**Hand-over after the visit to the schools' buying group**

They need a desktop filament (FDM) printer that makes large pieces in one go: architectural models, vases, machine covers. Their present machines are too small, so pupils glue parts together. We expect to sell 2,000 a year. It has to be a cheap product.

What they ask for:

- Prints up to 300 × 300 mm and 400 mm high, weighing up to 2 kg.
- Standard 1.75 mm filament, from spools on the schools' own stands, laid in lines 0.4 to 0.5 mm wide.
- Nozzle up to 250 °C. Build surface up to 100 °C, reached within 15 minutes.
- Travel at 150 mm/s across the bed and 10 mm/s in height.
- The nozzle sometimes catches a curled print. It must take 40 N sideways, across the machine's width, without lasting damage.
- Bench space 550 mm wide, 850 mm deep and 800 mm high, counting everything that moves and every cable.
- One teacher carries it, so 15 kg at most.
- 230 V mains, with no more than 350 W for heaters, drives and electronics together.
- A mains wire that comes loose must not reach unearthed metal.
- Touch control at the front. Jobs come by USB or memory card.
- The build surface lifts off for cleaning. Routine adjustments must not mean opening anything that holds mains.

It stands indoors in heated classrooms, with some dust, and is used under supervision.

Our shop is an ordinary small machine builder. It has laser cutting, folding, welding and powder coating, saws, lathes and mills. Suppliers within reach do castings, forgings, extrusions, plastic and rubber moulding, stampings, springs, printed parts, circuit boards, and the usual motors, bearings and belts.

---

## What the numbers ask for

The print volume sets the frame. The bench sets how far anything may swing out.

Three load cases matter:

- **Print on the bed.** 2 kg on a moving part of about 2.2 kg gives 4.2 kg. At 3 m/s² that needs 4.2 × 3 = 13 N.
- **Nozzle caught.** 40 N across the width, at the tip.
- **Gantry jammed.** The height drive pushes with all it has, so its brackets must take the motor's full thrust.

## Who moves: bed, beam or head

| Choice | Taken | Rejected, and why |
|---|---|---|
| Layout | Bed runs front to back, beam climbs a portal, head runs along the beam: 8 rails | Box frame with a sinking bed: less depth, but 12 edge rails before the moving beam |
| Bed guide | Two 10 mm rods, 268 mm apart | Wheels on one central rail, about 60 mm track: 20 N at the bed's edge loads the near ones with 20 × 180 / 60 = 60 N, against 21 N on a rod |
| Lift | A screw at each upright | One screw: 0.1 mm of give between wheels 66 mm apart becomes 0.5 mm at the other upright, 350 mm away |
| Feeder | On the gantry, with a tube to the head | On the head: its 355 g motor more than doubles a head of about 300 g |

The bed is 310 mm deep and travels 311 mm, so it sweeps 621 mm. The bench allows that, and the saved rails pay for it. The tube makes soft filament harder to feed; whether the schools need it is still to be asked.

## Drives

X and Y use 20-tooth pulleys on 2 mm pitch belt, 40 mm a turn. A 0.42 N·m motor holds 0.42 / 0.00637 = 66 N. I count on 60% of that in motion. Each height motor has a Tr8 × 4 screw for its shaft. At 35% efficiency it pushes 2π × 0.35 × 0.28 / 0.004 = 154 N.

| Axis | Needs | Motor gives | Guides and structure |
|---|---|---|---|
| Y, bed | 13 N plus friction | 40 N moving, 66 N holding | Rods sag about 0.32 mm under the bed and a centred 2 kg print, taken as simply supported |
| X, head | 40 N at the nozzle | 66 N holding | Nozzle 37 mm ahead of the beam: 40 × 37 / 40 = 37 N sideways on each upper wheel, besides its radial load |
| Z, beam | About 19 N weight | 185 N moving, both sides | Nut shelf 115 MPa at 154 N; a screw at 43% efficiency makes it 140 MPa, where DC01 may yield, so the shelf must be wider |
| Filament | Melt pressure and tube friction, to be measured | 0.3 / 0.00525 = 57 N | Pinch about 42 N |

150 mm/s is only 225 rev/min, and 10 mm/s on the screws is 150 rev/min. No reducer is needed. Position is counted from three home switches, wired so that a broken wire reads as pressed.

## Carriages that can be set by hand

The beam and uprights are V-slot rails, so their grooves are the tracks. Each carriage has three 23 mm acetal wheels, one on an eccentric that takes up play. Z wheels sit between two 2.5 mm steel plates. The head hangs on one plate.

The beam's four screws are reached from the front with the gantry in place. They are tightened with the gantry run down, so the carriages settle to the uprights first.

## Keeping heat in the right places

The bed is 3 mm aluminium under 3 mm glass, about 1.24 kJ/K together. From 20 to 100 °C takes 99 kJ, or 7.5 minutes at 220 W before losses. Four clips hold the glass, so it lifts off. They sit at the front and rear, where plate and glass run 5 mm past the print. On a 300 mm glass each clip would cost about 4 mm of print: 3 mm of lip and the nozzle's own radius. Each levelling spring is pressed 2.5 mm at 13 N/mm, or 33 N, so a 2 kg print doesn't sink the plate.

Between the hot block and the finned sink is a titanium neck, 5 mm outside, bored 2 mm and 4.5 mm long. At 7 W/(m·K) that is 39 K/W, so a 200 K difference leaks about 5 W; stainless steel's 12 W could soften PLA in the sink. The PTFE tube ends in the sink, above its foot. Run down to the block, it would be near its limit at 250 °C, past which it gives off harmful fumes. 40 N at the tip bends the neck's cool end to 40 × 27 / 12 = 90 MPa and its hot end to 75 MPa.

## Pieces at 2,000 a year

Folded sheet needs no dedicated press tools at this volume. Moulds are kept for small plastic and rubber pieces.

| Pieces | Material | Process and what it asks |
|---|---|---|
| Rails, uprights, top bar, beam | Aluminium 6063-T6 | Sawn V-slot; uprights, side rails and front rail are tapped in their core holes |
| Bushing blocks, feeder body, heat sink | Aluminium 6063-T6 | Sawn from extrusions, so constant section |
| Base tray, covers, shroud | Steel DC01, 1 mm | Laser, fold; reliefs at bends |
| Air scoop | Steel DC01, 1.2 mm | Laser, fold |
| Carriage plates, brackets, belt hanger | Steel DC01, 2.5 mm | Laser, some folded; thick enough for M3 and M4 threads |
| Bed carriage, heated plate | Aluminium 5052-H32, 3 mm | Laser |
| Wheels | Acetal | Turned, tread and bearing seats in one holding |
| Heat break | Titanium Ti-6Al-4V | Turned; the 2 mm bore is reamed smooth for the filament |
| Feed wheel, eccentrics | Stainless steel 303 | Turned; the wheel's teeth are then cut |
| Heater block; feeder lever; wheel and idler spacers | Aluminium 6061-T6 | Sawn and drilled; milled; drilled and parted from bar |
| Nozzle, lever bush | Brass C360 | Turned |
| Levelling knobs | ABS | Injection moulded, with draft |
| End caps; block's sock | EPDM; silicone | Pressed in moulds |
| Springs | Spring steel | Coiled |
| Main board | FR4 | Etched and soldered |

Motors, belts, pulleys, rods, ball bushings, bearings, fans, switches, supply and touchscreen are bought.

## Mains, boards and moving leads

The 24 V supply and the board hang under the deck, inside the base. The load is bed 220 W, hotend 40 W, drives 60 W, fans 6 W, screen and controller about 3 W: 329 W.

Live and neutral run in one clamped sheath, with short tails. Earth goes to the tray, the supply and the bottom cover. The rocker switch cuts everything.

One loom leaves the rear wall for the gantry, with 800 mm free so that it bows widely. The head's lead follows the filament tube and ends in a right-angle plug, so it passes level under the top bar. At the board, fans and screen have a different plug family from motors and switches, so a switch lead can't be plugged into a fan's 24 V.

## Building and adjusting it

1. Build wheels, hotend, head, feeder and gantry on the bench.
2. Close the base frame round the rods and bed carriage, then screw on the tray.
3. Fit the Y drive, hook in its belt, fit the board, then add the heated plate.
4. Bolt on the uprights and push the lift screws up through the deck.
5. Lower the gantry, fit the top bar, wire, earth-test and close the covers.

Two screws on the open deck tension the Y belt. The X idler's bracket slides on the beam. Levelling knobs are under the bed. None of these needs a cover off.

## Check against the brief

| Target | Verdict |
|---|---|
| 300 × 300 × 400 mm | Travel 305 × 311 × 466 mm, with no reserve at the left and front edges: the X and Y switches must sit further out. Glass depth met: plate and glass are 300 + 2 × 5 = 310 mm deep, and lip and nozzle take about 4 of the 5 mm at each end. Their width is just 300 mm and must grow to cover tolerances. Height above 370 mm hangs on the filament tube staying free, to be tested |
| 2 kg print | Met for drive and springs; rod sag, and tipping with the weight near the front or rear edge, need the changes below |
| 1.75 mm filament, 0.4 to 0.5 mm lines | Nozzle orifice 0.4 mm; feeding to be tested |
| 250 °C nozzle | Missed for safe use: nothing cuts the heater if its switch sticks on. Reaching 250 °C, and the sink's cooling with PLA, to be tested |
| 100 °C bed in 15 min | To be tested; 7.5 min before losses |
| 150 and 10 mm/s | To be tested under load |
| 40 N at the nozzle | X drive holds 66 N; neck to be tested hot, belt tabs to be worked out with the belt's tension added |
| 550 mm wide | Frame and drives 482 mm; the loom's sideways bow to be tested; a USB plug has about 100 mm of room beside the base |
| 850 mm deep | Bed sweep 621 mm; about 785 mm with the bows of the cables, to be tested |
| 800 mm high | Frame 675 mm; about 730 mm with the loom at the top, to be tested |
| 15 kg | About 13 kg estimated; to be weighed |
| 350 W | Rated loads 329 W, only 6% under: heater tolerance to be worked out, and the bed's power capped to suit. The supply's own losses come on top; ask the buyer if they count |
| Loose mains wire | Not shown: one inlet tail, about 41 mm plus its terminal, may reach a tray screw 46 mm from the sheath, which runs into an unearthed side rail. Shorten the tail; earth bond to be tested |
| Touch, USB, card | Met |
| Lift-off surface, adjustments | Met |
| Some dust | Open: the base fan and the supply's slots in the bottom cover let in unfiltered air and need filters |
| Cheap, at 2,000 a year | Not costed; parts and shop time to be priced before release |

Weak spots, all still open:

- The bare bed sags up to 0.17 mm at mid-travel, which shows in a first layer. Rods of 12 mm would halve it.
- About 9 N on the bed's front or rear edge tips it through the bushings' play, as does a 2 kg print centred over 97 mm from the middle. It needs play-free bushings, or blocks further apart on longer rods.
- The filament tube bows up toward the top bar. With 530 mm uprights it would press against the bar above roughly 370 mm of print height. At 580 mm they should free it up to 420 mm, to be checked with the head near the feeder, where the tube bows most. The controller goes no higher than 410 mm.
- The head's belt tabs may bend if the X motor stalls at full force, so they must be wider or thicker.
- The hotend has no thermal fuse; the controller must catch a sensor fault. It can't help if its heater switch sticks on, so the block needs a second sensor with its own relay to cut the heater; the head's plug then needs 10 ways. Still to be worked out: the trip temperature, a relay circuit that doesn't lean on the controller, the sensor's bore in the block, and a 10-way socket in the 17 mm between the head's upper wheels.

The model that follows has neither the heater cut-out nor the shorter mains tail yet: no release without both, for safety.

design.py (build123d, millimetres) builds the pieces and their assembly, and ends with product, the parts list, where each made piece names the folder of its shop programs. Its other words: bodies: what moves as one, the first standing still; joins: how the copies of a body hold; joints: a tree, each at 0 in the pose drawn; stops: copies that meet at the end of a range; couples: gears, screws, belts and cables; followers: pushed along until they touch; springs: their two ends; cables: drawn only; order: each copy with the way it comes from, and how far; show: about six seconds of the product at work; carries: the load of its use; yearly: how many are made in a year; spec: the ratings, loads, sizes and flows of such a product; drives: what moves each axis; tools: tool points with their payload. Part 1 of 4:

FILE: design.py
"""Moving-bed filament printer, 300 x 300 x 400 mm."""

import math
from functools import cache

from build123d import *


# Stock
SHEET, SHEET_R = 1, 1  # covers: thickness, inner bend radius
PLATE, PLATE_R = 2.5, 2  # carriage plates and brackets
BED_PLATE = 3
SHEET_BEND, PLATE_BEND = SHEET + SHEET_R, PLATE + PLATE_R
RELIEF = 0.6  # how far a corner relief runs past a bend
CLEAR = {2: 2.4, 3: 3.4, 4: 4.5, 5: 5.5}  # clearance holes
PITCH = {2: 0.4, 3: 0.5, 4: 0.7, 5: 0.8, 6: 1}
TAP_DRILL = {2: 1.6, 3: 2.5, 4: 3.3, 5: 4.2, 6: 5}
CLINCH_HOLE = {3: 4.2, 4: 5.4}
CSK_HEAD = {3: 6.72, 4: 8.96}  # ISO 10642
LEAD_IN = 0.3
DRILL_POINT = 0.3  # height of a 118 degree point over its diameter

# V-slot profile, 20 series
CELL, CELL_R, CORE_D = 20, 1.5, 4.2
HALF_CELL = CELL / 2
SLOT_MOUTH, SLOT_NECK, SLOT_WIDE, SLOT_LIP, SLOT_DEPTH, SLOT_WEB = 9.2, 6.2, 11, 1.8, 6.1, 1.5
COUNTERBORE = {4: 8, 5: 9.5}
CORE_THREAD = 15
CAP_T, CAP_PEG = 2, 5
CAP_RIBS, CAP_RIB, CAP_GRIP = 6, 0.5, 0.5  # count, radius, interference in the core hole

# Base
WIDTH, FOOT_H, BASE_H = 390, 9, 65
FOOT_D = 20
BASE_Z = FOOT_H + SHEET
TOP_Z = BASE_Z + BASE_H
DECK_Z = TOP_Z - CELL
RAIL_Z = TOP_Z - HALF_CELL
UNDER_DECK = DECK_Z - SHEET
SIDE_X = WIDTH / 2
POST_X = SIDE_X - CELL
GAP = WIDTH - 4 * CELL
RAIL_FRONT = -305
BASE_REAR = 170
FRONT_RAIL_Y, REAR_RAIL_Y = RAIL_FRONT + HALF_CELL, BASE_REAR - HALF_CELL
SIDE_RAIL_L = BASE_REAR - CELL - RAIL_FRONT
POST_H = 580
BAR_Z = TOP_Z + POST_H + HALF_CELL
BAR_L = WIDTH - 2 * CAP_T
POST_CORES = [side * POST_X + k * HALF_CELL for side in (-1, 1) for k in (-1, 1)]
SLOPE, SLOPE_TOP = 26, -311
SLOPE_FOOT = SLOPE_TOP - BASE_H * math.tan(math.radians(SLOPE))
SLOPE_L = BASE_H / math.cos(math.radians(SLOPE))
FASCIA = Plane((0, (SLOPE_TOP + SLOPE_FOOT) / 2, BASE_Z + BASE_H / 2)).rotated((90 - SLOPE, 0, 0))
WINDOW = (76, 52)
SCREEN_HOLES, SCREEN_STANDOFF, STANDOFF_D, STANDOFF_FLANGE = (92, 48), 5, 5, (6.5, 0.8)
SCREEN_GLASS, SCREEN_PAD = (84, 55, 4), (3, 52, 1.5)  # the foam pads are squeezed to 1
COVER_TAB, COVER_TAB_DEPTH = (-18, 14), 15  # along the slope and behind it
COVER_SCREWS = [FASCIA.from_local_coords((0, v, -9)) for v in (-12, 8)]
RETURN_W, RETURN_X = 18, 184  # flanges that carry the bottom cover
FEET = [(side * RETURN_X, y) for side in (-1, 1) for y in (-285, 150)]
BOTTOM_SIDE_SCREWS = [(side * RETURN_X, y) for side in (-1, 1) for y in (-150, -20)]
BOTTOM_FRONT_SCREWS = [(x, -330) for x in (-120, 120)]
TRAY_SIDE_SCREWS = [(side * (POST_X - HALF_CELL), y) for side in (-1, 1) for y in (-265, -70, 120)]
TRAY_FRONT_SCREWS = [(x, FRONT_RAIL_Y) for x in (-80, 80)]
TRAY_REAR_SCREWS = [(x, REAR_RAIL_Y) for x in (-80, 80)]
TRAY_WASHER = (4.3, 12, 1.6)  # DIN 7349; it spans the mouth of the slot
PASSAGE = 10  # for the heads of the uprights' screws and for the lead screws

# Electrics in the base
WALL_Z = 33
SUPPLY, SUPPLY_AT, SUPPLY_HOLES = (215, 115, 30), (-14, 36), (150, 50)
INLET_X, INLET_CUT = 130, (47, 27.5)
GLAND_X, GLAND_D = (-165, -105), 16  # gantry loom, bed lead
LOOM_SLOT = 10  # the loom comes with its plugs and glands on, and is laid in from an edge
WIRE_BUSH, RAIL_BUSH, HEAD_BUSH = (3.4, 5), (3.4, CLEAR[5]), (5, 8)  # bore, hole
MAINS_D, MAINS_CLIP_AT, MAINS_STANDOFF = 6, (107, 112), 16
LOOM_D, LOOM_X, BED_LEAD_D, BED_LEAD_X, HOLDER_Y = 9, -137, 6, -127.5, (-136, -60)
EARTH_AT, COVER_EARTH_AT = (120, 102), (160, 105)
EARTH_WASHER, LUG_T, THIN_NUT = (4.3, 8, 0.5), 0.8, 2
BOARD, BOARD_AT, BOARD_STANDOFF = (140, 100, 1.6), (123, -150), 7
BOARD_HOLES = [(x, y) for x in (-65, 48) for y in (-45, 45)]
BOARD_Z = UNDER_DECK - BOARD_STANDOFF
BOARD_PLACE = Pos(*BOARD_AT, BOARD_Z) * Rot(180, 0, 0)
USB_Y, CARD_Y, CARD_NOTCH = 26, 2, 10  # along the right edge of the board
DRIVER_X = {"E": -26, "X": -5, "ZL": 16, "Y": 37, "ZR": 59}
DRIVER_Y, MOTOR_SOCKET_Y = -31, -44
TERMINALS = {"supply": (-61, -27), "bed": (-61, -4), "hotend": (-64, 19)}
SOCKETS = {**{axis + " motor": (x, MOTOR_SOCKET_Y) for axis, x in DRIVER_X.items()},
           **{name: (-53 + 10 * k, 44) for k, name in enumerate(("blower", "sink fan", "hotend sensor", "X switch", "bed sensor", "Z switch", "Y switch", "base fan"))},
           "screen": (33, 44)}
BASE_FAN_AT = (128, -140)
FAN, FAN_T, FAN_HOLES, BLOWER_HOLES = 40, 10, 32, 35

# NEMA 17 face
MOTOR, MOTOR_HOLES, MOTOR_PILOT, MOTOR_THREAD = 42.3, 31, 22, 5
SHAFT_D, SHAFT_L, SHAFT_FLAT = 5, 22, 2
Z_MOTOR_L, XY_MOTOR_L, E_MOTOR_L = 34, 40, 48
PILOT_HOLE = MOTOR_PILOT + 0.4
MOTOR_Z = UNDER_DECK - PLATE  # faces of the Y and Z motors

# GT2 belts on 20 teeth
BELT_PITCH, PULLEY_TEETH, BELT_W = 2, 20, 6
PULLEY_R, BELT_BACK, BELT_TOOTH = 6.11, 6.74, 5.36  # tip circle; back and tooth tips of the belt on it
PULLEY_FLANGE, PULLEY_L, PULLEY_HUB, PULLEY_SET = 18, 16, 11, 7.5  # hub end and set screw from the belt's middle
IDLER_W = 8.5
IDLER_SPACER = HALF_CELL - IDLER_W / 2
BELT_T, STRAND = BELT_BACK - BELT_TOOTH, (BELT_BACK + BELT_TOOTH) / 2  # over the teeth; a strand's middle from the loop's
BELT_SLIT, CRIMP_L, CRIMP_WALL, BELT_TAIL = 2, 4, 1.1, 20  # a crimp on each end of a belt bears behind a slit of its carriage

# KW12 roller switch
SWITCH, SWITCH_HOLES, SWITCH_HOLE_UP = (20, 10, 6.4), 9.5, 2.9
SWITCH_REACH, ROLLER_D, ROLLER_OFF = 18, 4.8, 8.5  # with the lever pressed
SWITCH_PIVOT, SWITCH_SWING = (8, 10.8), 5
SWITCH_TAB_PITCH, SWITCH_TAB_L = 8, 3  # C under the pivot, then NO and NC

# V-wheels on 625 bearings
WHEEL_D, WHEEL_W, WHEEL_BITE, WHEEL_PRESS = 23, 10, 1.7, 0.08
BEARING_625, BEARING_623 = (5, 16, 5), (3, 10, 4)
WHEEL_WEB, SPACER_D, SPACER_L, SPACER_BORE, SPACER_BREAK = 1, 8, 8, 5.2, 0.3
WHEEL_STACK = 2 * BEARING_625[2] + WHEEL_WEB
WHEEL_OFF = WHEEL_D / 2 - WHEEL_BITE  # axle from the face of the rail
PLATE_OFF = WHEEL_STACK / 2 + SPACER_L  # plate from the middle of the rail
ECCENTRIC, ECCENTRIC_AF, ECCENTRIC_HEX, ECCENTRIC_BORE, ECCENTRIC_SPIGOT = 0.5, 10, 6.5, 5.1, (7.2, 2.2)
ECCENTRIC_HOLE, WHEEL_SLOT = 7.4, (8, 5.6)

# Y axis and bed
BED, BED_DEPTH, BED_Y, BED_TOP, GLASS_T = 300, 310, -73, 115, 3  # 5 past the print at front and rear, for the clips
BED_SCREWS = (280, 220)
GLASS_CLIP, GLASS_CLIP_LIP, GLASS_CLIP_GRIP = (16, 8, 0.4), 3, 0.2  # width, lower leg, strip; over the glass; closer than the bed is thick
GLASS_CLIP_X = 60  # from the bed's middle, at front and rear
ROD_D, ROD_X = 10, 134
ROD_SEAT, ROD_BORE, ROD_RISE = 6.5, 10.1, 2  # the last over the middle of the cross rails
ROD_Z = RAIL_Z + ROD_RISE
ROD_L = REAR_RAIL_Y - FRONT_RAIL_Y - CELL + 2 * ROD_SEAT
BUSHING, BLOCK_BORE = (10, 19, 29), 19.02  # LM10UU, set in retaining compound
BLOCK_W, BLOCK_L, BLOCK_Y, BLOCK_SCREWS, BLOCK_THREAD, BLOCK_CORE = 24, 30, 46, 16, 8.2, 9.5
BLOCK_MOUTH = (10, 9)  # width, and depth under the rod's axis
CARRIAGE_Z = 88
HEATED_Z = BED_TOP - GLASS_T - BED_PLATE
SPRING_GUIDE, SPRING_SEAT, BED_NUT, BED_WASHER = (4.2, 5.5, 11), 1, 3.2, (4.3, 9, 0.8)
BED_SPRING = dict(wire=1.2, outer=8.5, active_coils=4, free_length=15.5, fitted_length=round(HEATED_Z - BED_NUT - BED_WASHER[2] - CARRIAGE_Z - BED_PLATE - SPRING_SEAT, 1))
KNOB_D, KNOB_H, KNOB_WALL = 24, 7, 2
INSERT = (4, 5, 6)  # heat-set, M4
MAT, MAT_T, PAD_T = (256, 280), 1.5, 4
Y_BELT_X, Y_IDLER_Y = -6, -262
Y_BELT_Z = DECK_Z + PLATE + HALF_CELL
Y_MOTOR_Y = 124
Y_PLATE_SCREWS = [(Y_BELT_X + x, REAR_RAIL_Y) for x in (-28, 28)]
YOKE_SCREWS, YOKE_FRONT = 14, -15  # from the idler
YOKE_SLOT = (7.5, 8.4)  # in the deck; it keeps the idler's nut from turning
HANGER_X, HANGER_Y, HANGER_FOOT = (-5, 13), (-20, 25), 57.5
HANGER_HOOK, HANGER_SCREWS, Y_STRIKER = (1, 7), [(4, -6), (4, 11)], 7.5  # the hook's tip over the belt, and the way in above it
CLIP_AT, CLIP_OFF = (-132, 88), 9  # screw of the bed lead's clip, and the lead beside it

# Z axis
BEAM_Z = 420
SCREW_X = POST_X - HALF_CELL  # in line with the uprights' inner slots
SCREW_Y, SCREW_D, SCREW_L, SCREW_LEAD = 38, 8, 600, 4  # Tr8 x 4
Z_PLATE_EAR, Z_NOTCH = 26.5, (188, 26)  # screws of a motor's plate; room to lower it through the tray's return
Z_SWITCH_Z, Z_SWITCH_BOLTS, Z_WIRE_Y = 130, (-12, -26), 80
NUT_FLANGE, NUT_BODY, NUT_HOLES = (22, 3.5), (10.2, 15), 16
Z_WHEEL_X, Z_WHEEL_UP, Z_WHEEL_DOWN = CELL + WHEEL_OFF, 33, 17
SHELF_Z, SHELF_W = 31, 30
LOOM_AT = (-2, 64)  # where the loom passes the left shelf
Z_STRIKER = -2  # lower edge of the left rear plate

# X axis
BEAM_X = (-211, 208)
BEAM_Y = -(PLATE_OFF + PLATE + HALF_CELL)
BEAM_SCREWS = (-188, -136, 133, 171)  # sunk in the front slot
X_MOTOR_X, X_IDLER_X = -225.5, 225
X_BRACKET, X_BRACKET_SCREWS = (178, 231, 18), (184, 199)
X_SWITCH_AT, X_SWITCH_WIRE = (-194, -22), (-23.5, -15)  # the second from the left upright

# Head, x from the nozzle's axis, y from the uprights' middle, z from the beam's middle
HEAD_X, NOZZLE_Y, NOZZLE_TIP = -33, -63, -34.5
HEAD_PLATE_Y = BEAM_Y - PLATE_OFF - PLATE
HEAD_HALF, HEAD_WHEEL_X, HEAD_WHEEL_Z = 26, 20, HALF_CELL + WHEEL_OFF
HEAD_TAB_W, HEAD_TAB_END, HEAD_TAB_Z, HEAD_TOP_TAB, HEAD_EAR = 8, -19, -11.5, (-11.5, 8), (29, 32)
HEAD_TAB_X = HEAD_HALF - HEAD_TAB_W / 2
SHROUD_LEFT, SHROUD_RIGHT, SHROUD_FOOT, SHROUD_TOP, SHROUD_LEAN = -26.5, 22, -10, 36.5, 12
SHROUD_FRONT, SHROUD_REAR = -86, -44
SHROUD_SCREWS = [(-7.5, -51.5), (4, -51.5)]
HEAD_SOCKET, HEAD_SOCKET_Y, HEAD_PLUG, HEAD_BUSH_Z = (13.4, 7.6, 13), -29, (12.4, 6.6, 8), 14  # behind the plate, between the upper wheels
SOCKET_FLANGE, PLUG_HOOD, PLUG_HOOD_R, HEAD_LEAD_D = 1.5, (15, 9, 7), 1, 5
SINK_FAN_AT = (-64, 13)
BLOWER_PLANE = (Plane((SHROUD_RIGHT, SINK_FAN_AT[0], SHROUD_FOOT)).rotated((0, 90 - SHROUD_LEAN, 0)).location * Rot(0, 0, 90) * Pos(0, 25, 0))
BLOWER_OUTLET, DUCT_ROOT = 28, -FAN / 2 - SHEET
SCOOP_T, SCOOP_ANGLE, SCOOP_L, SCOOP_CHEEK = 1.2, 43, 27.5, (8, 6.4)  # the cheeks' height at the blower and at the mouth
SCOOP_LIP, TONGUE = (27, 4.5), (38, 21)  # angle, length
SINK_W, SINK_D, SINK_SPINE, SINK_Z, SINK_HEAD, SINK_FOOT = 20, 22, 10, (-7.5, 28), 9, 5
SINK_FINS, SINK_FIN, SINK_SCREW_X = 5, 1.5, 6.5
NOZZLE_CONE, NOZZLE_HEX, NOZZLE_AF, NOZZLE_THREAD = 3, 3, 7, 7.5
NOZZLE_BORE, NOZZLE_LAND, FILAMENT_BORE = 0.4, 1.4, 2
NOZZLE_TOP = NOZZLE_TIP + NOZZLE_CONE + NOZZLE_HEX + NOZZLE_THREAD
BLOCK = (16, 25, 16)
BLOCK_Z, BLOCK_REAR = -28, 6  # underside; rear face behind the nozzle
HEATER, SENSOR = (6, -3, -13), (3, 4.5, -14.5)  # diameter, x, y in the block
CARTRIDGE_PLAY, SET_PAST = 0.1, (0.7, 1.5)  # how far tap and drill of their set screws go past their axes
BREAK_D, BREAK_SEAT, BREAK_NECK, TUBE_BORE = 7, 16, 5, 4.1
TUBE_SEAT = BREAK_SEAT - SINK_FOOT  # the PTFE tube ends above the sink's foot, away from the block
SOCK_WALL, SOCK_FLOOR = 2, 1.2
SOCK_LIP = (1, 1.5)  # reach over the block, thickness
FITTING_H, FITTING_THREAD = 13, 5  # PC4-M6
BLOWER_LEAD = (13, -6)  # hole behind the blower

# Feeder, from the motor's axis on top of the shelf
FEEDER_X, FEEDER_Y = -132, 53
FEEDER, FEEDER_BASE, FEEDER_WALL, FEEDER_H, FEED_HOLE = 42, 3, 13, 15, 13
FILAMENT_Y, FILAMENT_Z = -6.2, 9.5
COLLET = (6.7, 6)  # seat of a press-in collet for 4 mm tube
FEED_MODULE, FEED_TEETH, FEED_Z, FEED_HUB, FEED_BORE = 0.3, 35, (7, 12), (9.4, 6), 5.02
PINCH_Y, PINCH_SHIM = -11.8, 0.5
LEVER_Z, LEVER_BACK, LEVER_FACE, LEVER_SWING = (3.1, 13.9), -20.5, -10, 6
LEVER_INLET, LEVER_FUNNEL, FUNNEL, STOP_SLOT = 2.5, 5, 8, 5.6
BUSH_D, BUSH_BORE, BUSH_FLANGE = 5, 3.2, (8, 1)
SPRING_Y, SPRING_POCKET, WALL_POCKET = 9.3, (6.2, 2.5), 5.5
FEEDER_SPRING = dict(wire=1, outer=6, active_coils=12, free_length=30, fitted_length=FEEDER / 2 - FEEDER_WALL - LEVER_FACE + SPRING_POCKET[1] + WALL_POCKET)


def grid(size, centre=(0, 0)):
    """The four corners of a hole pattern."""
    w, h = size if isinstance(size, tuple) else (size, size)
    return [(centre[0] + i * w / 2, centre[1] + j * h / 2) for i in (-1, 1) for j in (-1, 1)]


# Places that follow from the sizes above
Y_HOME = NOZZLE_Y + BED / 2  # the bed's middle when the nozzle is over the print's front edge
Y_SWITCH_AT = (Y_STRIKER + ROLLER_OFF, Y_HOME + HANGER_Y[1] + SWITCH_REACH)
Y_SWITCH_SCREWS = [(Y_SWITCH_AT[0] + k * SWITCH_HOLES / 2, Y_SWITCH_AT[1] - SWITCH_HOLE_UP) for k in (-1, 1)]
Y_SWITCH_WIRE = (Y_SWITCH_AT[0] + 7, Y_SWITCH_AT[1] + 11)
X_SWITCH_SCREWS = [(X_SWITCH_AT[0] + POST_X + SWITCH_HOLE_UP, X_SWITCH_AT[1] + k * SWITCH_HOLES / 2) for k in (-1, 1)]
Z_SWITCH_SCREWS = [(k * SWITCH_HOLES / 2, SWITCH_HOLE_UP) for k in (-1, 1)]
Z_SWITCH_WIRE = (-POST_X - HALF_CELL, Z_WIRE_Y)
Z_PLATE_SCREWS = [(side * SCREW_X, SCREW_Y + k * Z_PLATE_EAR) for side in (-1, 1) for k in (-1, 1)]
TENSION_X = [Y_BELT_X + k * YOKE_SCREWS for k in (-1, 1)]
BOARD_POSTS = [(BOARD_AT[0] + x, BOARD_AT[1] - y) for x, y in BOARD_HOLES]
BLOCKS = grid((2 * ROD_X, 2 * BLOCK_Y))
BLOCK_HOLES = [(x, y + k * BLOCK_SCREWS / 2) for x, y in BLOCKS for k in (-1, 1)]
NUT_AT = [(side * (SCREW_X - POST_X), SCREW_Y) for side in (-1, 1)]  # from the left and the right upright
NUT_SCREWS = [(k * NUT_HOLES / 2, 0) for k in (-1, 1)]
SINK_SCREWS = [(k * SINK_SCREW_X, SINK_Z[1] - SINK_HEAD / 2) for k in (-1, 1)]
SINK_SET_Z = SINK_Z[0] + SINK_FOOT / 2 + 0.5
LEVER_PIVOT, LEVER_STEP = (-MOTOR_HOLES / 2, -MOTOR_HOLES / 2), -7
PINCH_Z = FILAMENT_Z - BEARING_623[2] / 2
FEED_SET_Z = FEED_Z[1] + FEED_HUB[1] / 2

X, Y, Z = Vector(1, 0, 0), Vector(0, 1, 0), Vector(0, 0, 1)
ON_FLOOR = (Align.CENTER, Align.CENTER, Align.MIN)
HANGING = (Align.CENTER, Align.CENTER, Align.MAX)


def outline(points, holes=()):
    """A sketch through (x, y) or (x, y, corner radius), less holes given as (diameter, centres)."""
    with BuildSketch() as sketch:
        corners = [p[:2] for p in points]
        turn = sum(a[0] * b[1] - b[0] * a[1] for a, b in zip(corners, corners[1:] + corners[:1]))
        Polygon(*(corners if turn > 0 else corners[::-1]), align=None)
        for x, y, radius in (p for p in points if len(p) == 3):
            fillet(sketch.vertices().sort_by_distance((x, y, 0))[0], radius)
        for d, centres in holes:
            with Locations(*centres):
                Circle(d / 2, mode=Mode.SUBTRACT)
    return sketch.sketch


def oblong(x0, x1, y0, y1, radius=0):
    """The corners of a rectangle, for outline()."""
    return [(x, y, radius) if radius else (x, y) for x, y in ((x0, y0), (x1, y0), (x1, y1), (x0, y1))]


def mirrored(points):
    """An outline from its right half."""
    return points + [(-p[0], *p[1:]) for p in reversed(points)]


def bend(a, b, out, turn, t, r, angle=90):
    """Adds the bend that carries a sheet on from its edge a-b, on the inner face, and curls toward turn."""
    a, b = Vector(a), Vector(b)
    revolve(Face(Wire.make_polygon([a, b, b - turn * t, a - turn * t])), Axis(a + turn * r, out.cross(turn)), angle)


def drill(d, depth, mouths, along, point=False):
    """Cuts holes from their mouths along a direction; a blind one may end in the drill's point."""
    planes = [Plane(mouth, z_dir=along) for mouth in mouths]
    tips = [Solid.make_cone(d / 2, 0, DRILL_POINT * d, plane.offset(depth)) for plane in planes if point]
    add([Solid.make_cylinder(d / 2, depth, plane) for plane in planes] + tips, mode=Mode.SUBTRACT)


def countersink(d, mouths, along):
    """Cuts 90 degree countersinks."""
    for mouth in mouths:
        add(Solid.make_cone(d / 2, 0, d / 2, Plane(mouth, z_dir=along)), mode=Mode.SUBTRACT)


def turned(points):
    """Adds a solid of revolution about Z from its (radius, z) profile."""
    revolve(Plane.XZ * outline(points), Axis.Z)


@cache
def v_slot(cells):
    """The section of a 20 series V-slot rail, cells wide."""
    web = SLOT_WEB / math.sqrt(2)
    floor, lip = HALF_CELL - SLOT_DEPTH, HALF_CELL - SLOT_LIP
    slot = outline(mirrored([(floor - web, floor), (SLOT_WIDE / 2, SLOT_WIDE / 2 + web), (SLOT_WIDE / 2, lip), (SLOT_NECK / 2, lip),
                             (SLOT_NECK / 2, HALF_CELL - (SLOT_MOUTH - SLOT_NECK) / 2), (SLOT_MOUTH / 2, HALF_CELL)]))
    wall = HALF_CELL - SLOT_WIDE / 2 - SLOT_LIP
    room = outline(mirrored([(wall, -lip), (wall, wall + web - HALF_CELL), (SLOT_DEPTH, web - floor), (SLOT_DEPTH, floor - web), (wall, HALF_CELL - wall - web), (wall, lip)]))
    end = (cells - 1) * HALF_CELL
    with BuildSketch() as section:
        RectangleRounded(cells * CELL, CELL, CELL_R)
        with GridLocations(CELL, 0, cells, 1):
            Circle(CORE_D / 2, mode=Mode.SUBTRACT)
            add(slot, mode=Mode.SUBTRACT)
            add(slot, rotation=180, mode=Mode.SUBTRACT)
        with Locations(Location((end, 0), -90), Location((-end, 0), 90)):
            add(slot, mode=Mode.SUBTRACT)
        if cells == 2:
            add(room, mode=Mode.SUBTRACT)
    return section.sketch


# Frame

def make_side_rail():
    """Lies flat along Y from its front end, +X outward. It is turned over for the left side, so both faces are counterbored."""
    with BuildPart() as rail:
        extrude(Plane.XZ * v_slot(2), SIDE_RAIL_L, dir=Y)
        drill(CLEAR[5], CELL, [(x, y - RAIL_FRONT, HALF_CELL) for x, y in ((-HALF_CELL, 0), (HALF_CELL, 0), (HALF_CELL, Z_WIRE_Y))], -Z)
        for face in (-1, 1):
            drill(COUNTERBORE[5], SLOT_DEPTH, [(x, -RAIL_FRONT, face * HALF_CELL) for x in (-HALF_CELL, HALF_CELL)], Z * -face)
        drill(PASSAGE, CELL, [(SCREW_X - POST_X, SCREW_Y - RAIL_FRONT, HALF_CELL)], -Z)
        drill(CLEAR[5], 2 * CELL, [(CELL, HALF_CELL, 0)], -X)
        drill(COUNTERBORE[5], SLOT_DEPTH, [(CELL, HALF_CELL, 0)], -X)
        drill(5, CORE_THREAD, [(x, SIDE_RAIL_L, 0) for x in (-HALF_CELL, HALF_CELL)], -Y)
    return rail.part


def bolt_holes(size, places, face, rise=0):
    """Clearance holes across a rail, counterbored to the floor of the slot on one face."""
    mouths = [X * x + face * HALF_CELL + Z * rise for x in places]
    drill(CLEAR[size], CELL, mouths, -face)
    drill(COUNTERBORE[size], SLOT_DEPTH, mouths, -face)


def make_front_rail():
    with BuildPart() as rail:
        extrude(Plane.YZ * v_slot(1), GAP / 2, both=True)
        bolt_holes(4, (-ROD_X, ROD_X), -Y, ROD_RISE)
        drill(ROD_BORE, ROD_SEAT, [(x, HALF_CELL, ROD_RISE) for x in (-ROD_X, ROD_X)], -Y)
        drill(CLEAR[4], CELL, [(x, HALF_CELL, 0) for x in TENSION_X], -Y)  # for the tips of the tension screws
        for side in (-1, 1):
            drill(5, CORE_THREAD, [(side * GAP / 2, 0, 0)], X * -side)
    return rail.part


def make_rear_rail():
    with BuildPart() as rail:
        extrude(Plane.YZ * v_slot(1), BAR_L / 2, both=True)
        bolt_holes(5, POST_CORES, Y)
        bolt_holes(4, (-ROD_X, ROD_X), Y, ROD_RISE)
        drill(ROD_BORE, ROD_SEAT, [(x, -HALF_CELL, ROD_RISE) for x in (-ROD_X, ROD_X)], Y)
    return rail.part


def make_upright():
    with BuildPart() as rail:
        extrude(v_slot(2), POST_H)
        drill(5, CORE_THREAD, [(x, 0, 0) for x in (-HALF_CELL, HALF_CELL)], Z)
        drill(5, CORE_THREAD, [(x, 0, POST_H) for x in (-HALF_CELL, HALF_CELL)], -Z)
    return rail.part


def make_top_bar():
    with BuildPart() as rail:
        extrude(Plane.YZ * v_slot(1), BAR_L / 2, both=True)
        bolt_holes(5, POST_CORES, Z)
    return rail.part


def make_beam():
    """Its holes space the two Z carriages; their screws are reached from the front with the gantry on the uprights."""
    with BuildPart() as rail:
        extrude(Plane.YZ * v_slot(1), BEAM_X[1] - BEAM_X[0])
        bolt_holes(4, [x - BEAM_X[0] for x in BEAM_SCREWS], -Y)
    return rail.part


def make_end_cap():
    """The ribbed peg is pressed into a rail's core hole; two keys lie in the slots."""
    peg = CORE_D / 2 - 0.1
    with BuildPart() as cap:
        with BuildSketch():
            RectangleRounded(CELL, CELL, CELL_R)
        extrude(amount=-CAP_T, taper=1)
        turned([(0, 0), (peg, 0), (peg - 0.05, CAP_PEG - 0.4), (peg - 0.4, CAP_PEG), (0, CAP_PEG)])
        with PolarLocations((CORE_D + CAP_GRIP) / 2 - CAP_RIB, CAP_RIBS):
            Cylinder(CAP_RIB, CAP_PEG - 2, align=ON_FLOOR)
            with Locations((0, 0, CAP_PEG - 2)):
                Cone(CAP_RIB, 0.05, 1.4, align=ON_FLOOR)
        with BuildSketch():
            with GridLocations(0, 2 * (HALF_CELL - SLOT_LIP) - 1.6, 1, 2):
                RectangleRounded(SLOT_WIDE - 0.6, 1.2, 0.4)
        extrude(amount=2.5, taper=1)
    return cap.part


# Base covers

def make_base_tray():
    """Deck, two skirts with the cheeks of the front wedge, rear wall, and two returns for the bottom cover."""
    front, rear = RAIL_FRONT + SHEET, BASE_REAR - SHEET_BEND - RELIEF
    high, low, cheek = DECK_Z - SHEET_BEND, BASE_Z + SHEET_BEND, RAIL_FRONT - 0.2
    flat_x, wall_x = SIDE_X - SHEET_BEND, SIDE_X - SHEET - 0.5
    deck = outline(mirrored([(flat_x, front), (flat_x, rear), (flat_x - SHEET_BEND, rear), (flat_x - SHEET_BEND, rear + RELIEF)]), [
        (CLEAR[4], TRAY_SIDE_SCREWS + TRAY_FRONT_SCREWS + TRAY_REAR_SCREWS + Y_PLATE_SCREWS + Z_PLATE_SCREWS + grid(SUPPLY_HOLES, SUPPLY_AT)),
        (PASSAGE, [(x, 0) for x in POST_CORES] + [(side * SCREW_X, SCREW_Y) for side in (-1, 1)]),
        (CLEAR[3], grid(MOTOR_HOLES, (Y_BELT_X, Y_MOTOR_Y))),
        (PILOT_HOLE, [(Y_BELT_X, Y_MOTOR_Y)]),
        (CLEAR[2], Y_SWITCH_SCREWS),
        (WIRE_BUSH[1], [Y_SWITCH_WIRE]), (RAIL_BUSH[1], [Z_SWITCH_WIRE]),
        (4, [EARTH_AT])])
    skirt = outline([(front, high), (front, high - RELIEF), (cheek, high - RELIEF), (cheek, TOP_Z), (SLOPE_TOP, TOP_Z, SHEET_BEND), (SLOPE_FOOT, BASE_Z, SHEET_BEND),
                     (cheek, BASE_Z), (cheek, low + RELIEF), (front, low + RELIEF), (front, low), (rear, low), (rear, low + RELIEF),
                     (BASE_REAR, low + RELIEF), (BASE_REAR, high - RELIEF - SHEET), (rear, high - RELIEF - SHEET), (rear, high)],
                    [(CLEAR[3], [(p.Y, p.Z) for p in COVER_SCREWS])])
    wall = outline(mirrored([(wall_x, BASE_Z, 1), (wall_x, high - RELIEF), (flat_x - SHEET_BEND, high - RELIEF), (flat_x - SHEET_BEND, high)]),
                   [(GLAND_D + 0.2, [(x, WALL_Z) for x in GLAND_X])])
    with BuildPart() as tray:
        extrude(Plane.XY.offset(UNDER_DECK) * deck, SHEET)
        with BuildSketch(Plane.XY.offset(UNDER_DECK)):  # for the idler's nut
            with Locations((Y_BELT_X, Y_IDLER_Y)):
                SlotCenterToCenter(*YOKE_SLOT, rotation=90)
        extrude(amount=SHEET, mode=Mode.SUBTRACT)
        for side in (-1, 1):
            bend((side * flat_x, front, UNDER_DECK), (side * flat_x, rear, UNDER_DECK), X * side, -Z, SHEET, SHEET_R)
            extrude(Plane.YZ.offset(side * SIDE_X) * skirt, SHEET, dir=X * -side)
            bend((side * (SIDE_X - SHEET), front, low), (side * (SIDE_X - SHEET), rear, low), -Z, X * -side, SHEET, SHEET_R)
            on_side = lambda points: [p for p in points if p[0] * side > 0]
            edge, deep, half = side * (SIDE_X - RETURN_W), side * Z_NOTCH[0], Z_NOTCH[1]
            notch = [(edge, SCREW_Y - half, 2), (deep, SCREW_Y - half, 3), (deep, SCREW_Y + half, 3), (edge, SCREW_Y + half, 2)]
            ledge = outline([(side * flat_x, front), (edge, front), *notch, (edge, rear), (side * flat_x, rear)],
                            [(CLINCH_HOLE[4], on_side(FEET)), (CLINCH_HOLE[3], on_side(BOTTOM_SIDE_SCREWS)), (PASSAGE, [(side * (POST_X + HALF_CELL), 0)])])
            extrude(Plane.XY.offset(BASE_Z) * ledge, SHEET)
        bend((SHEET_BEND - flat_x, rear + RELIEF, UNDER_DECK), (flat_x - SHEET_BEND, rear + RELIEF, UNDER_DECK), Y, -Z, SHEET, SHEET_R)
        extrude(Plane.XZ.offset(-BASE_REAR) * wall, SHEET)
        with BuildSketch(Plane.XZ.offset(-BASE_REAR)):  # mains inlet, exhaust and the loom's way in
            with Locations((INLET_X, WALL_Z)):
                RectangleRounded(INLET_CUT[0] + 0.3, INLET_CUT[1] + 0.3, 0.5)
            with Locations((0, WALL_Z)), GridLocations(9, 0, 15, 1):
                SlotOverall(26, 3, rotation=90)
            with Locations((GLAND_X[0], WALL_Z)):
                Rectangle(LOOM_SLOT, WALL_Z - BASE_Z, align=(Align.CENTER, Align.MAX))
        extrude(amount=SHEET, mode=Mode.SUBTRACT)
        with BuildSketch(Plane.YZ.offset(SIDE_X)):  # USB and card sockets, with room for two fingernails at the card
            with Locations((BOARD_AT[1] - USB_Y, BOARD_Z - 7.2)):
                RectangleRounded(14, 13, 1)
            with Locations((BOARD_AT[1] - CARD_Y, BOARD_Z - 2.6)):
                RectangleRounded(15, 4, 1)
                Circle(CARD_NOTCH / 2)
        extrude(amount=-SHEET, mode=Mode.SUBTRACT)
    return tray.part


def make_front_cover():
    """The sloped fascia with the screen's window, a lip on top, a flange below and a tab at each end."""
    half, tab_x = SIDE_X - SHEET - 0.1, SIDE_X - SHEET - SHEET_BEND
    top_back, foot_back = (SHEET_BEND * math.tan(math.radians(90 + way * SLOPE) / 2) for way in (-1, 1))
    top, foot = SLOPE_L / 2 - top_back, foot_back - SLOPE_L / 2
    v0, v1 = COVER_TAB
    face = outline(mirrored([(half, foot), (half, v0 - SHEET), (tab_x - RELIEF, v0 - SHEET), (tab_x - RELIEF, v0), (tab_x, v0),
                             (tab_x, v1), (tab_x - RELIEF, v1), (tab_x - RELIEF, v1 + SHEET), (half, v1 + SHEET), (half, top)]))
    inner = lambda x, v, depth=SHEET: FASCIA.from_local_coords((x, v, -depth))
    tab = outline([(p.Y, p.Z, *r) for p, *r in ((inner(0, v0, SHEET_BEND),), (inner(0, v1, SHEET_BEND),), (inner(0, v1, COVER_TAB_DEPTH), 2), (inner(0, v0, COVER_TAB_DEPTH), 2))],
                  [(CLINCH_HOLE[3], [(p.Y, p.Z) for p in COVER_SCREWS])])
    with BuildPart() as cover:
        extrude(FASCIA * face, -SHEET)
        with BuildSketch(FASCIA):
            RectangleRounded(*WINDOW, 1)
        extrude(amount=-SHEET, mode=Mode.SUBTRACT)
        bend(inner(-half, top), inner(half, top), FASCIA.y_dir, -FASCIA.z_dir, SHEET, SHEET_R, 90 - SLOPE)
        extrude(Plane.XY.offset(TOP_Z) * outline(oblong(-half, half, SLOPE_TOP + top_back, RAIL_FRONT - 0.2)), -SHEET)
        bend(inner(-half, foot), inner(half, foot), -FASCIA.y_dir, -FASCIA.z_dir, SHEET, SHEET_R, 90 + SLOPE)
        extrude(Plane.XY.offset(BASE_Z) * outline(oblong(-half, half, SLOPE_FOOT + foot_back, SLOPE_FOOT + RETURN_W), [(CLINCH_HOLE[3], BOTTOM_FRONT_SCREWS)]), SHEET)
        for side in (-1, 1):
            bend(inner(side * tab_x, v0), inner(side * tab_x, v1), X * side, -FASCIA.z_dir, SHEET, SHEET_R)
            extrude(Plane.YZ.offset(side * (SIDE_X - SHEET)) * tab, SHEET, dir=X * -side)
    return cover.part


def grille(centre):
    """Five slots over a 40 mm fan."""
    with BuildSketch() as slots:
        for step in range(-2, 3):
            with Locations((centre[0], centre[1] + 6 * step)):
                SlotOverall(round(2 * math.sqrt(17 ** 2 - (6 * step) ** 2)), 4)
    return slots.sketch


def make_bottom_cover():
    half, lip_x, rear = SIDE_X - SHEET_BEND, SIDE_X - RETURN_W - 2, BASE_REAR - SHEET - 0.5
    sheet = outline(mirrored([(half, SLOPE_FOOT + 4, 3), (half, rear - SHEET_BEND - RELIEF, 3), (lip_x, rear - SHEET_BEND - RELIEF), (lip_x, rear - SHEET_BEND)]),
                    [(CLEAR[4], FEET), (CLEAR[3], BOTTOM_SIDE_SCREWS + BOTTOM_FRONT_SCREWS + grid(FAN_HOLES, BASE_FAN_AT)), (4, [COVER_EARTH_AT])])
    with BuildPart() as cover:
        extrude(sheet, SHEET)
        extrude(grille(BASE_FAN_AT), SHEET, mode=Mode.SUBTRACT)
        with BuildSketch():  # air for the supply
            with Locations(SUPPLY_AT), GridLocations(10, 48, 11, 2):
                SlotOverall(40, 3, rotation=90)
        extrude(amount=SHEET, mode=Mode.SUBTRACT)
        bend((-lip_x, rear - SHEET_BEND, SHEET), (lip_x, rear - SHEET_BEND, SHEET), Y, Z, SHEET, SHEET_R)
        extrude(Plane.XZ.offset(-rear) * outline([(-lip_x, SHEET_BEND), (lip_x, SHEET_BEND), (lip_x, 7, 2), (-lip_x, 7, 2)]), SHEET)
    return cover.part


def make_main_board():
    with BuildPart() as board:
        extrude(outline(oblong(-BOARD[0] / 2, BOARD[0] / 2, -BOARD[1] / 2, BOARD[1] / 2), [(3.2, BOARD_HOLES)]), BOARD[2])
    return board.part


# Y axis and bed

def make_y_motor_plate():
    """Under the deck; it ties the Y motor to the rear rail and carries the threads of the home switch."""
    here = lambda points: [(x - Y_BELT_X, y - Y_MOTOR_Y) for x, y in points]
    with BuildPart() as plate:
        extrude(outline(oblong(-38, 38, -23, REAR_RAIL_Y - Y_MOTOR_Y + 7, 4), [
            (PILOT_HOLE, [(0, 0)]), (CLEAR[3], grid(MOTOR_HOLES)), (CLEAR[4], here(Y_PLATE_SCREWS)), (2, here(Y_SWITCH_SCREWS)), (WIRE_BUSH[1], here([Y_SWITCH_WIRE]))]), PLATE)
    return plate.part


def make_y_idler_yoke():
    """Slides on the deck; two screws, turned from the open deck, draw it toward nuts in the front rail and tension the belt."""
    half, root = YOKE_SCREWS + 6, YOKE_FRONT + PLATE_BEND
    with BuildPart() as yoke:
        extrude(outline(mirrored([(half, root), (half, 0, 4), (8, 8, 4)]), [(SPACER_BORE, [(0, 0)])]), PLATE)
        bend((-half, root, PLATE), (half, root, PLATE), -Y, Z, PLATE, PLATE_R)
        extrude(Plane.XZ.offset(-YOKE_FRONT) * outline(mirrored([(half, PLATE_BEND), (half, 16, 3)]), [(CLEAR[4], [(x, HALF_CELL) for x in (-YOKE_SCREWS, YOKE_SCREWS)])]), -PLATE)
    return yoke.part


def block_section(bore):
    """Open below, so that nothing hangs lower than the bushing."""
    rise, (mouth, low) = CARRIAGE_Z - ROD_Z, BLOCK_MOUTH
    with BuildSketch() as section:
        Circle(BLOCK_W / 2)
        Rectangle(BLOCK_W, rise, align=(Align.CENTER, Align.MIN))
        with Locations(*[(side * BLOCK_W / 2, rise / 2 + 2) for side in (-1, 1)]):
            RectangleRounded(8, rise - 10, 3, mode=Mode.SUBTRACT)
        Circle(bore / 2, mode=Mode.SUBTRACT)
        Rectangle(mouth, low, align=(Align.CENTER, Align.MAX), mode=Mode.SUBTRACT)
        with Locations((0, -low)):
            Rectangle(BLOCK_W, low, align=(Align.CENTER, Align.MAX), mode=Mode.SUBTRACT)
    return section.sketch


def make_bushing_block():
    with BuildPart() as block:
        extrude(Plane.XZ * block_section(BLOCK_BORE), BLOCK_L / 2, both=True)
        countersink(BLOCK_BORE + 2 * LEAD_IN, [(0, -BLOCK_L / 2, 0)], Y)
        mouths = [(0, y, CARRIAGE_Z - ROD_Z) for y in (-BLOCK_SCREWS / 2, BLOCK_SCREWS / 2)]
        drill(TAP_DRILL[4], BLOCK_CORE, mouths, -Z, point=True)
        drill(4, BLOCK_THREAD, mouths, -Z)
    return block.part


def make_bed_carriage():
    x, y = BED_SCREWS[0] / 2, BED_SCREWS[1] / 2
    corner = [(x + 10, y + 10, 9), (x - 12, y + 10, 9), (70, 48, 40)]
    with BuildPart() as carriage:
        extrude(outline(mirrored([(a, -b, r) for a, b, r in reversed(corner)] + corner), [
            (CLEAR[4], grid(BED_SCREWS) + BLOCK_HOLES + HANGER_SCREWS), (3, [CLIP_AT])]), BED_PLATE)
        with BuildSketch():
            with GridLocations(144, 0, 2, 1):
                RectangleRounded(76, 52, 14)
        extrude(amount=BED_PLATE, mode=Mode.SUBTRACT)
    return carriage.part


def make_belt_hanger():
    """A U under the carriage. Each end of the Y belt is laid over a leg's hook and drops into its slit; the rear leg strikes the home switch."""
    (left, right), (front, rear), (tip, way_in) = HANGER_X, HANGER_Y, HANGER_HOOK
    foot, floor = HANGER_FOOT - CARRIAGE_Z, Y_BELT_Z - BELT_W / 2 - CARRIAGE_Z
    hook, (near, far) = floor + BELT_W + tip, (Y_BELT_X + STRAND + k * BELT_SLIT / 2 for k in (-1, 1))
    leg = outline([(right, -PLATE_BEND), (right, foot, 2), (left, foot, 2), (left, hook, 1), (near, hook, 1), (near, floor), (far, floor),
                   (far, hook + way_in, 1.5), (left, hook + way_in, 1), (left, -PLATE_BEND)])
    with BuildPart() as hanger:
        extrude(outline(oblong(left, right, front + PLATE_BEND, rear - PLATE_BEND), [(CLEAR[4], HANGER_SCREWS)]), -PLATE)
        for way, y in ((-1, front), (1, rear)):
            bend((left, y - way * PLATE_BEND, -PLATE), (right, y - way * PLATE_BEND, -PLATE), Y * way, -Z, PLATE, PLATE_R)
            extrude(Plane.XZ.offset(-y) * leg, PLATE, dir=Y * -way)
    return hanger.part


def make_heated_plate():
    with BuildPart() as plate:
        extrude(outline(oblong(-BED / 2, BED / 2, -BED_DEPTH / 2, BED_DEPTH / 2, 2), [(CLEAR[4], grid(BED_SCREWS))]), BED_PLATE)
        countersink(CSK_HEAD[4], [(x, y, BED_PLATE) for x, y in grid(BED_SCREWS)], -Z)
    return plate.part


def coil_spring(wire, outer, fitted_length, **_):
    with BuildPart() as spring:
        Cylinder(outer / 2, fitted_length, align=ON_FLOOR)
        Cylinder(outer / 2 - wire, fitted_length, align=ON_FLOOR, mode=Mode.SUBTRACT)
    return spring.part


def make_bed_spring():
    return coil_spring(**BED_SPRING)


def make_feeder_spring():
    return coil_spring(**FEEDER_SPRING)


def make_levelling_knob():
    """Its flat back, z = 0, bears on the carriage; the insert is set from the open side, flush with the back."""
    rim, draft = KNOB_D / 2 - 1, KNOB_H * math.tan(math.radians(1))
    with BuildPart() as knob:
        turned([(INSERT[1] / 2 - 0.04, 0), (rim, 0), (rim - draft, KNOB_H), (rim - KNOB_WALL + draft, KNOB_H), (rim - KNOB_WALL, KNOB_WALL, 0.8), (4.6, KNOB_WALL, 0.8),
                (4.6 - draft, INSERT[2] + 0.5), (INSERT[1] / 2 + 0.02, INSERT[2] + 0.5)])
        with PolarLocations(rim - 0.3, 12):
            Cone(1.3, 1.3 - draft, KNOB_H - 0.5, align=ON_FLOOR)
    return knob.part


# Z axis

def make_z_motor_plate():
    """On the motor's face, under the deck; its ears are screwed to the side rail, and the unit comes out downward."""
    ear = [(21, 20, 4), (6, Z_PLATE_EAR + 5.5, 4)]
    with BuildPart() as plate:
        extrude(outline(mirrored([(x, -y, r) for x, y, r in reversed(ear)] + ear), [
            (PILOT_HOLE, [(0, 0)]), (CLEAR[3], grid(MOTOR_HOLES)), (CLEAR[4], [(0, y) for y in (-Z_PLATE_EAR, Z_PLATE_EAR)])]), PLATE)
        countersink(CSK_HEAD[3], [(x, y, PLATE) for x, y in grid(MOTOR_HOLES)], -Z)
    return plate.part


def make_z_switch_plate():
    """Slides on the rear of the left upright and sets the height of home; the origin is under the switch, in the upright's middle."""
    foot = Z_SWITCH_BOLTS[1] - 6
    with BuildPart() as plate:
        extrude(Plane.XZ.offset(-HALF_CELL) * outline([(-16, foot, 3), (-4, foot, 3), (9, -4, 3), (9, 8, 3), (-16, 8, 3)], [
            (CLEAR[4], [(-HALF_CELL, z) for z in Z_SWITCH_BOLTS]), (2, Z_SWITCH_SCREWS)]), -PLATE)
    return plate.part


def z_wheels(side):
    """Axles of a Z carriage from its upright's middle at the beam's height: two outside, then the inner one."""
    return [(side * Z_WHEEL_X, Z_WHEEL_UP), (side * Z_WHEEL_X, -Z_WHEEL_UP), (-side * Z_WHEEL_X, -Z_WHEEL_DOWN)]


def front_plate(side, points, holes=()):
    """The outline with its axle holes and the threads for the beam; the inner axle lies in a slot, and follows its eccentric."""
    *outer, (x, z) = z_wheels(side)
    travel, width = WHEEL_SLOT
    with BuildSketch() as sketch:
        add(outline(points, [(SPACER_BORE, outer), (4, [(at - side * POST_X, 0) for at in BEAM_SCREWS if at * side > 0]), *holes]))
        with Locations((x - side * (travel / 2 - ECCENTRIC), z)):
            SlotCenterToCenter(travel, width, mode=Mode.SUBTRACT)
    return Plane.XZ.offset(PLATE_OFF) * sketch.sketch


def rear_plate_holes(side):
    *outer, (x, z) = z_wheels(side)
    return [(SPACER_BORE, outer), (ECCENTRIC_HOLE, [(x, z - ECCENTRIC)])]


def make_left_front_plate():
    motor = (X_MOTOR_X + POST_X, 0)
    with BuildPart() as plate:
        extrude(front_plate(
            -1, [(-73, -22, 2), (-73, 22, 2), (-33, 41, 8), (-19, 41, 3), (-19, 8, 3), (48.5, 8, 2), (48.5, -31.5, 2), (-1.5, -31.5, 1.5), (-1.5, -41, 3), (-31, -41, 8)],
            [(PILOT_HOLE, [motor]), (CLEAR[3], grid(MOTOR_HOLES, motor)), (2, X_SWITCH_SCREWS), (WIRE_BUSH[1], [X_SWITCH_WIRE])]), PLATE)
    return plate.part


def make_right_front_plate():
    with BuildPart() as plate:
        extrude(front_plate(1, [(37, 41, 7), (20, 41, 5), (1, 8, 4), (-48, 8, 3), (-48, -25, 7), (-39, -25, 1), (-Z_WHEEL_X, -30.5, 10), (-20.5, -25, 1), (-2, -25, 25), (37, -48, 7)]), PLATE)
    return plate.part


def shelf_relief(x, side):
    """The notch beside the shelf's bend, from the bend outward."""
    root = SHELF_Z - PLATE_BEND
    return [(x, root), (x, root - 1.5), (x + side * PLATE, root - 1.5)]


def add_shelf(x0, x1, nut, edge, holes=()):
    """The shelf of a rear plate, folded rearward, with the seat of the lead nut."""
    face = PLATE_OFF + PLATE
    bend((x0, face, SHELF_Z - PLATE_BEND), (x1, face, SHELF_Z - PLATE_BEND), Z, Y, PLATE, PLATE_R)
    extrude(Plane.XY.offset(SHELF_Z) * outline([(x0, face + PLATE_R), (x1, face + PLATE_R), *edge], [(NUT_BODY[0] + 0.4, [nut]), (3, [(nut[0] + x, nut[1] + y) for x, y in NUT_SCREWS]), *holes]), -PLATE)

def make_left_rear_plate():
    """Carries the lead nut and the feeder; it is cut back round the X motor and strikes the Z switch."""
    feeder, half = (FEEDER_X + POST_X, FEEDER_Y), SHELF_W / 2
    right = feeder[0] + 22
    with BuildPart() as plate:
        extrude(Plane.XZ.offset(-PLATE_OFF) * outline(
            [*shelf_relief(-half, -1), (-half - PLATE, 41, 4), (-37, 41, 7), (-37, 24, 4), (-28, 24, 2), (-28, -24, 2), (-37, -24, 4), (-37, -41, 7), (-22.5, -41, 6), (-22.5, -27, 3), (-15.5, -20, 3),
             (-15.5, Z_STRIKER, 2), (15.5, Z_STRIKER, 2), (20, -24, 5), (40, -24, 6), (44, -8, 4), (right, -8, 2), (right, SHELF_Z - PLATE_BEND)],
            rear_plate_holes(-1) + [(WIRE_BUSH[1], [X_SWITCH_WIRE])]), -PLATE)
        add_shelf(-half, right, NUT_AT[0], [(right, FEEDER_Y + 22, 3), (-half, FEEDER_Y + 22, 6)],
                  [(GLAND_D + 0.2, [LOOM_AT]), (PILOT_HOLE, [feeder]), (CLEAR[3], grid(MOTOR_HOLES, feeder))])
        with Locations((*LOOM_AT, SHELF_Z)):  # the loom's way in
            Box(LOOM_SLOT, GLAND_D, PLATE, align=(Align.CENTER, Align.MIN, Align.MAX), mode=Mode.SUBTRACT)
    return plate.part


def make_right_rear_plate():
    left, right = (NUT_AT[1][0] + way * SHELF_W / 2 for way in (-1, 1))
    with BuildPart() as plate:
        extrude(Plane.XZ.offset(-PLATE_OFF) * outline(
            [*shelf_relief(right, 1), (right + PLATE, 41, 4), (37, 41, 7), (37, -41, 7), (22.5, -41, 6), (22.5, -24, 3), (-45, -24, 8), (-45, 29, 8), (left - PLATE, 29, 1),
             *reversed(shelf_relief(left, -1))], rear_plate_holes(1)), -PLATE)
        add_shelf(left, right, NUT_AT[1], [(right, SCREW_Y + 14, 6), (left, SCREW_Y + 14, 6)])
    return plate.part


def wheel_profile():
    """Tread with 45 degree flanks, and a seat for a 625 bearing on each side of a web."""
    tread, half, seat = SLOT_MOUTH / 2 - WHEEL_BITE, WHEEL_W / 2, (BEARING_625[1] - WHEEL_PRESS) / 2
    side = [(WHEEL_D / 2, tread), (WHEEL_D / 2 - half + tread, half), (seat + 0.3, half), (seat, half - 0.3), (seat, WHEEL_WEB / 2), (6.5, WHEEL_WEB / 2)]
    return side + [(r, -z) for r, z in reversed(side)]


def make_v_wheel():
    with BuildPart() as wheel:
        turned(wheel_profile())
    return wheel.part


def spacer(length):
    with BuildPart() as part:
        Cylinder(SPACER_D / 2, length, align=ON_FLOOR)
        chamfer(part.edges().filter_by(GeomType.CIRCLE), SPACER_BREAK)
        drill(SPACER_BORE, length, [(0, 0, 0)], Z)
    return part.part


def make_wheel_spacer():
    return spacer(SPACER_L)


def make_idler_spacer():
    return spacer(IDLER_SPACER)


def make_eccentric():
    """The spigot turns in the plate; the bore, off centre, moves the wheel against its rail."""
    with BuildPart() as eccentric:
        with BuildSketch():
            RegularPolygon(ECCENTRIC_AF / 2, 6, major_radius=False)
        extrude(amount=ECCENTRIC_HEX)
        Cylinder(SPACER_D / 2, SPACER_L, align=ON_FLOOR)
        Cylinder(ECCENTRIC_SPIGOT[0] / 2, ECCENTRIC_SPIGOT[1], align=HANGING)
        chamfer(eccentric.edges().sort_by(Axis.Z)[0], LEAD_IN)
        drill(ECCENTRIC_BORE, SPACER_L + ECCENTRIC_SPIGOT[1], [(ECCENTRIC, 0, SPACER_L)], -Z)
    return eccentric.part


# X axis and head

def make_x_idler_bracket():
    """On the beam's front face; the origin is on the idler's axis. The slots set the belt's tension."""
    x0, x1, height = X_BRACKET
    with BuildPart() as bracket:
        extrude(Plane.XZ * outline(oblong(x0 - X_IDLER_X, x1 - X_IDLER_X, -height / 2, height / 2, 3), [(SPACER_BORE, [(0, 0)])]), PLATE)
        with BuildSketch(Plane.XZ):
            with Locations(*[(x - X_IDLER_X + 1, 0) for x in X_BRACKET_SCREWS]):
                SlotCenterToCenter(4, CLEAR[4])
        extrude(amount=PLATE, mode=Mode.SUBTRACT)
    return bracket.part


def make_head_plate():
    """Carries three wheels and the sink; a tab folded forward takes the shroud. Two folded rearward lie under the beam, slit for the ends of the belt."""
    rear, tab, top_tab, (ear_x, ear_z) = HEAD_PLATE_Y + PLATE, HEAD_HALF - HEAD_TAB_W, HEAD_TOP_TAB, HEAD_EAR
    low, top = PLATE_R + HEAD_TAB_Z, SHROUD_TOP - SHEET
    side = [(tab - PLATE, -27, 5), (tab - PLATE, low + 1.5), (tab, low + 1.5), (tab, low), (HEAD_HALF, low), (HEAD_HALF, 10, 3), (ear_x, 14, 3), (ear_x, ear_z, 7)]
    relief = lambda x, way: [(x + way * PLATE, ear_z, 1.5), (x + way * PLATE, top - PLATE_BEND - 1.5), (x, top - PLATE_BEND - 1.5), (x, top - PLATE_BEND)]
    with BuildPart() as plate:
        extrude(Plane.XZ.offset(-rear) * outline(
            side + relief(top_tab[1], 1) + relief(top_tab[0], -1)[::-1] + [(-p[0], *p[1:]) for p in reversed(side)],
            [(SPACER_BORE, [(x, HEAD_WHEEL_Z) for x in (-HEAD_WHEEL_X, HEAD_WHEEL_X)]), (ECCENTRIC_HOLE, [(-ECCENTRIC, -HEAD_WHEEL_Z)]), (3, SINK_SCREWS), (HEAD_BUSH[1], [(0, HEAD_BUSH_Z)])]), PLATE)
        bend((top_tab[0], HEAD_PLATE_Y, top - PLATE_BEND), (top_tab[1], HEAD_PLATE_Y, top - PLATE_BEND), Z, -Y, PLATE, PLATE_R)
        root = HEAD_PLATE_Y - PLATE_R
        extrude(Plane.XY.offset(top) * outline([(top_tab[0], root), (top_tab[1], root), (top_tab[1], -56, 2), (top_tab[0], -56, 2)], [(3, SHROUD_SCREWS)]), -PLATE)
        near, far, floor = HEAD_TAB_X - BELT_SLIT / 2, HEAD_TAB_X + BELT_SLIT / 2, BEAM_Y - BELT_W / 2
        fork = [(tab, rear + PLATE_R), (HEAD_HALF, rear + PLATE_R), (HEAD_HALF, HEAD_TAB_END), (far, HEAD_TAB_END, 1), (far, floor), (near, floor), (near, HEAD_TAB_END, 1), (tab, HEAD_TAB_END)]
        for way in (-1, 1):
            bend((way * tab, rear, low), (way * HEAD_HALF, rear, low), -Z, Y, PLATE, PLATE_R)
            extrude(Plane.XY.offset(HEAD_TAB_Z) * outline([(way * p[0], *p[1:]) for p in fork]), -PLATE)
    return plate.part


def folded(plane, v, angle):
    """The inner face of a cover sheet that lies on a plane, runs along -Y as far as v, and is bent toward -Z there."""
    return Plane(plane.location * Pos(0, v, -SHEET_R) * Rot(angle, 0, 0) * Pos(0, 0, SHEET_R))


def make_shroud():
    """A plain front with three walls folded back: the sink fan is inside the left one, the blower on the leaning one.
    A tongue of that wall closes the air scoop; the roof runs on behind the plate and holds the head's socket."""
    lean = Plane(BLOWER_PLANE)
    inside, root, left, top = SHROUD_FRONT + SHEET, SHROUD_FRONT + SHEET_BEND, SHROUD_LEFT + SHEET_BEND, SHROUD_TOP - SHEET_BEND
    edge_x = lambda z: SHROUD_RIGHT - SHEET_BEND / lean.z_dir.X - (z - SHROUD_FOOT) * math.tan(math.radians(SHROUD_LEAN))
    low, high = Vector(edge_x(SHROUD_FOOT), inside, SHROUD_FOOT), Vector(edge_x(top - SHEET), inside, top - SHEET)
    roof = (left + SHEET, edge_x(top) - SHEET)
    with BuildPart() as shroud:
        extrude(Plane.XZ.offset(-inside) * outline([(left, SHROUD_FOOT), (low.X, low.Z), (high.X, high.Z), (roof[1], top), (roof[0], top), (left, top - SHEET)]), SHEET)
        bend((left, inside, SHROUD_FOOT), (left, inside, top - SHEET), -X, Y, SHEET, SHEET_R)
        extrude(Plane.YZ.offset(SHROUD_LEFT) * outline([(root, SHROUD_FOOT), (SHROUD_REAR, SHROUD_FOOT, 2), (SHROUD_REAR, top - SHEET, 2), (root, top - SHEET)], [(CLEAR[3], grid(FAN_HOLES, SINK_FAN_AT))]), SHEET)
        extrude(Plane.YZ.offset(SHROUD_LEFT) * grille(SINK_FAN_AT), SHEET, mode=Mode.SUBTRACT)
        bend((roof[0], inside, top), (roof[1], inside, top), Z, Y, SHEET, SHEET_R)
        ledge, end = HEAD_SOCKET[0] / 2 + 3, HEAD_SOCKET_Y + HEAD_SOCKET[1] / 2 + 3
        extrude(Plane.XY.offset(SHROUD_TOP) * outline([(roof[0], root), (roof[1], root), (roof[1], end, 2), (-ledge, end, 2), (-ledge, SHROUD_REAR, 2), (roof[0], SHROUD_REAR, 2)],
                                                     [(CLEAR[3], SHROUD_SCREWS), (12.5, [(0, NOZZLE_Y)])]), -SHEET)
        with Locations((0, HEAD_SOCKET_Y, SHROUD_TOP)):
            Box(HEAD_SOCKET[0] + 0.2, HEAD_SOCKET[1] + 0.2, SHEET, align=HANGING, mode=Mode.SUBTRACT)
        bend(low, high, lean.z_dir, Y, SHEET, SHEET_R)
        v0, v1 = (lean.to_local_coords(p).Y for p in (low, high))
        u0, u1 = root - lean.origin.Y, SHROUD_REAR - lean.origin.Y
        half, notch, under = BLOWER_OUTLET / 2 - 0.3, -BLOWER_OUTLET / 2 - SCOOP_T - 0.5, lean.offset(-SHEET)
        extrude(lean * outline([(u0, v0), (notch, v0), (notch, -FAN / 2), (-half, -FAN / 2), (-half, DUCT_ROOT), (half, DUCT_ROOT), (half, -FAN / 2), (u1, -FAN / 2, 2), (u1, v1, 2), (u0, v1)],
                               [(CLEAR[2], grid(BLOWER_HOLES)), (4, [BLOWER_LEAD])]), -SHEET)
        bend(*[under.from_local_coords((u, DUCT_ROOT)) for u in (-half, half)], -lean.y_dir, -lean.z_dir, SHEET, SHEET_R, TONGUE[0])
        extrude(folded(under, DUCT_ROOT, TONGUE[0]) * outline(oblong(-half, half, -TONGUE[1], 0)), SHEET)
    return shroud.part
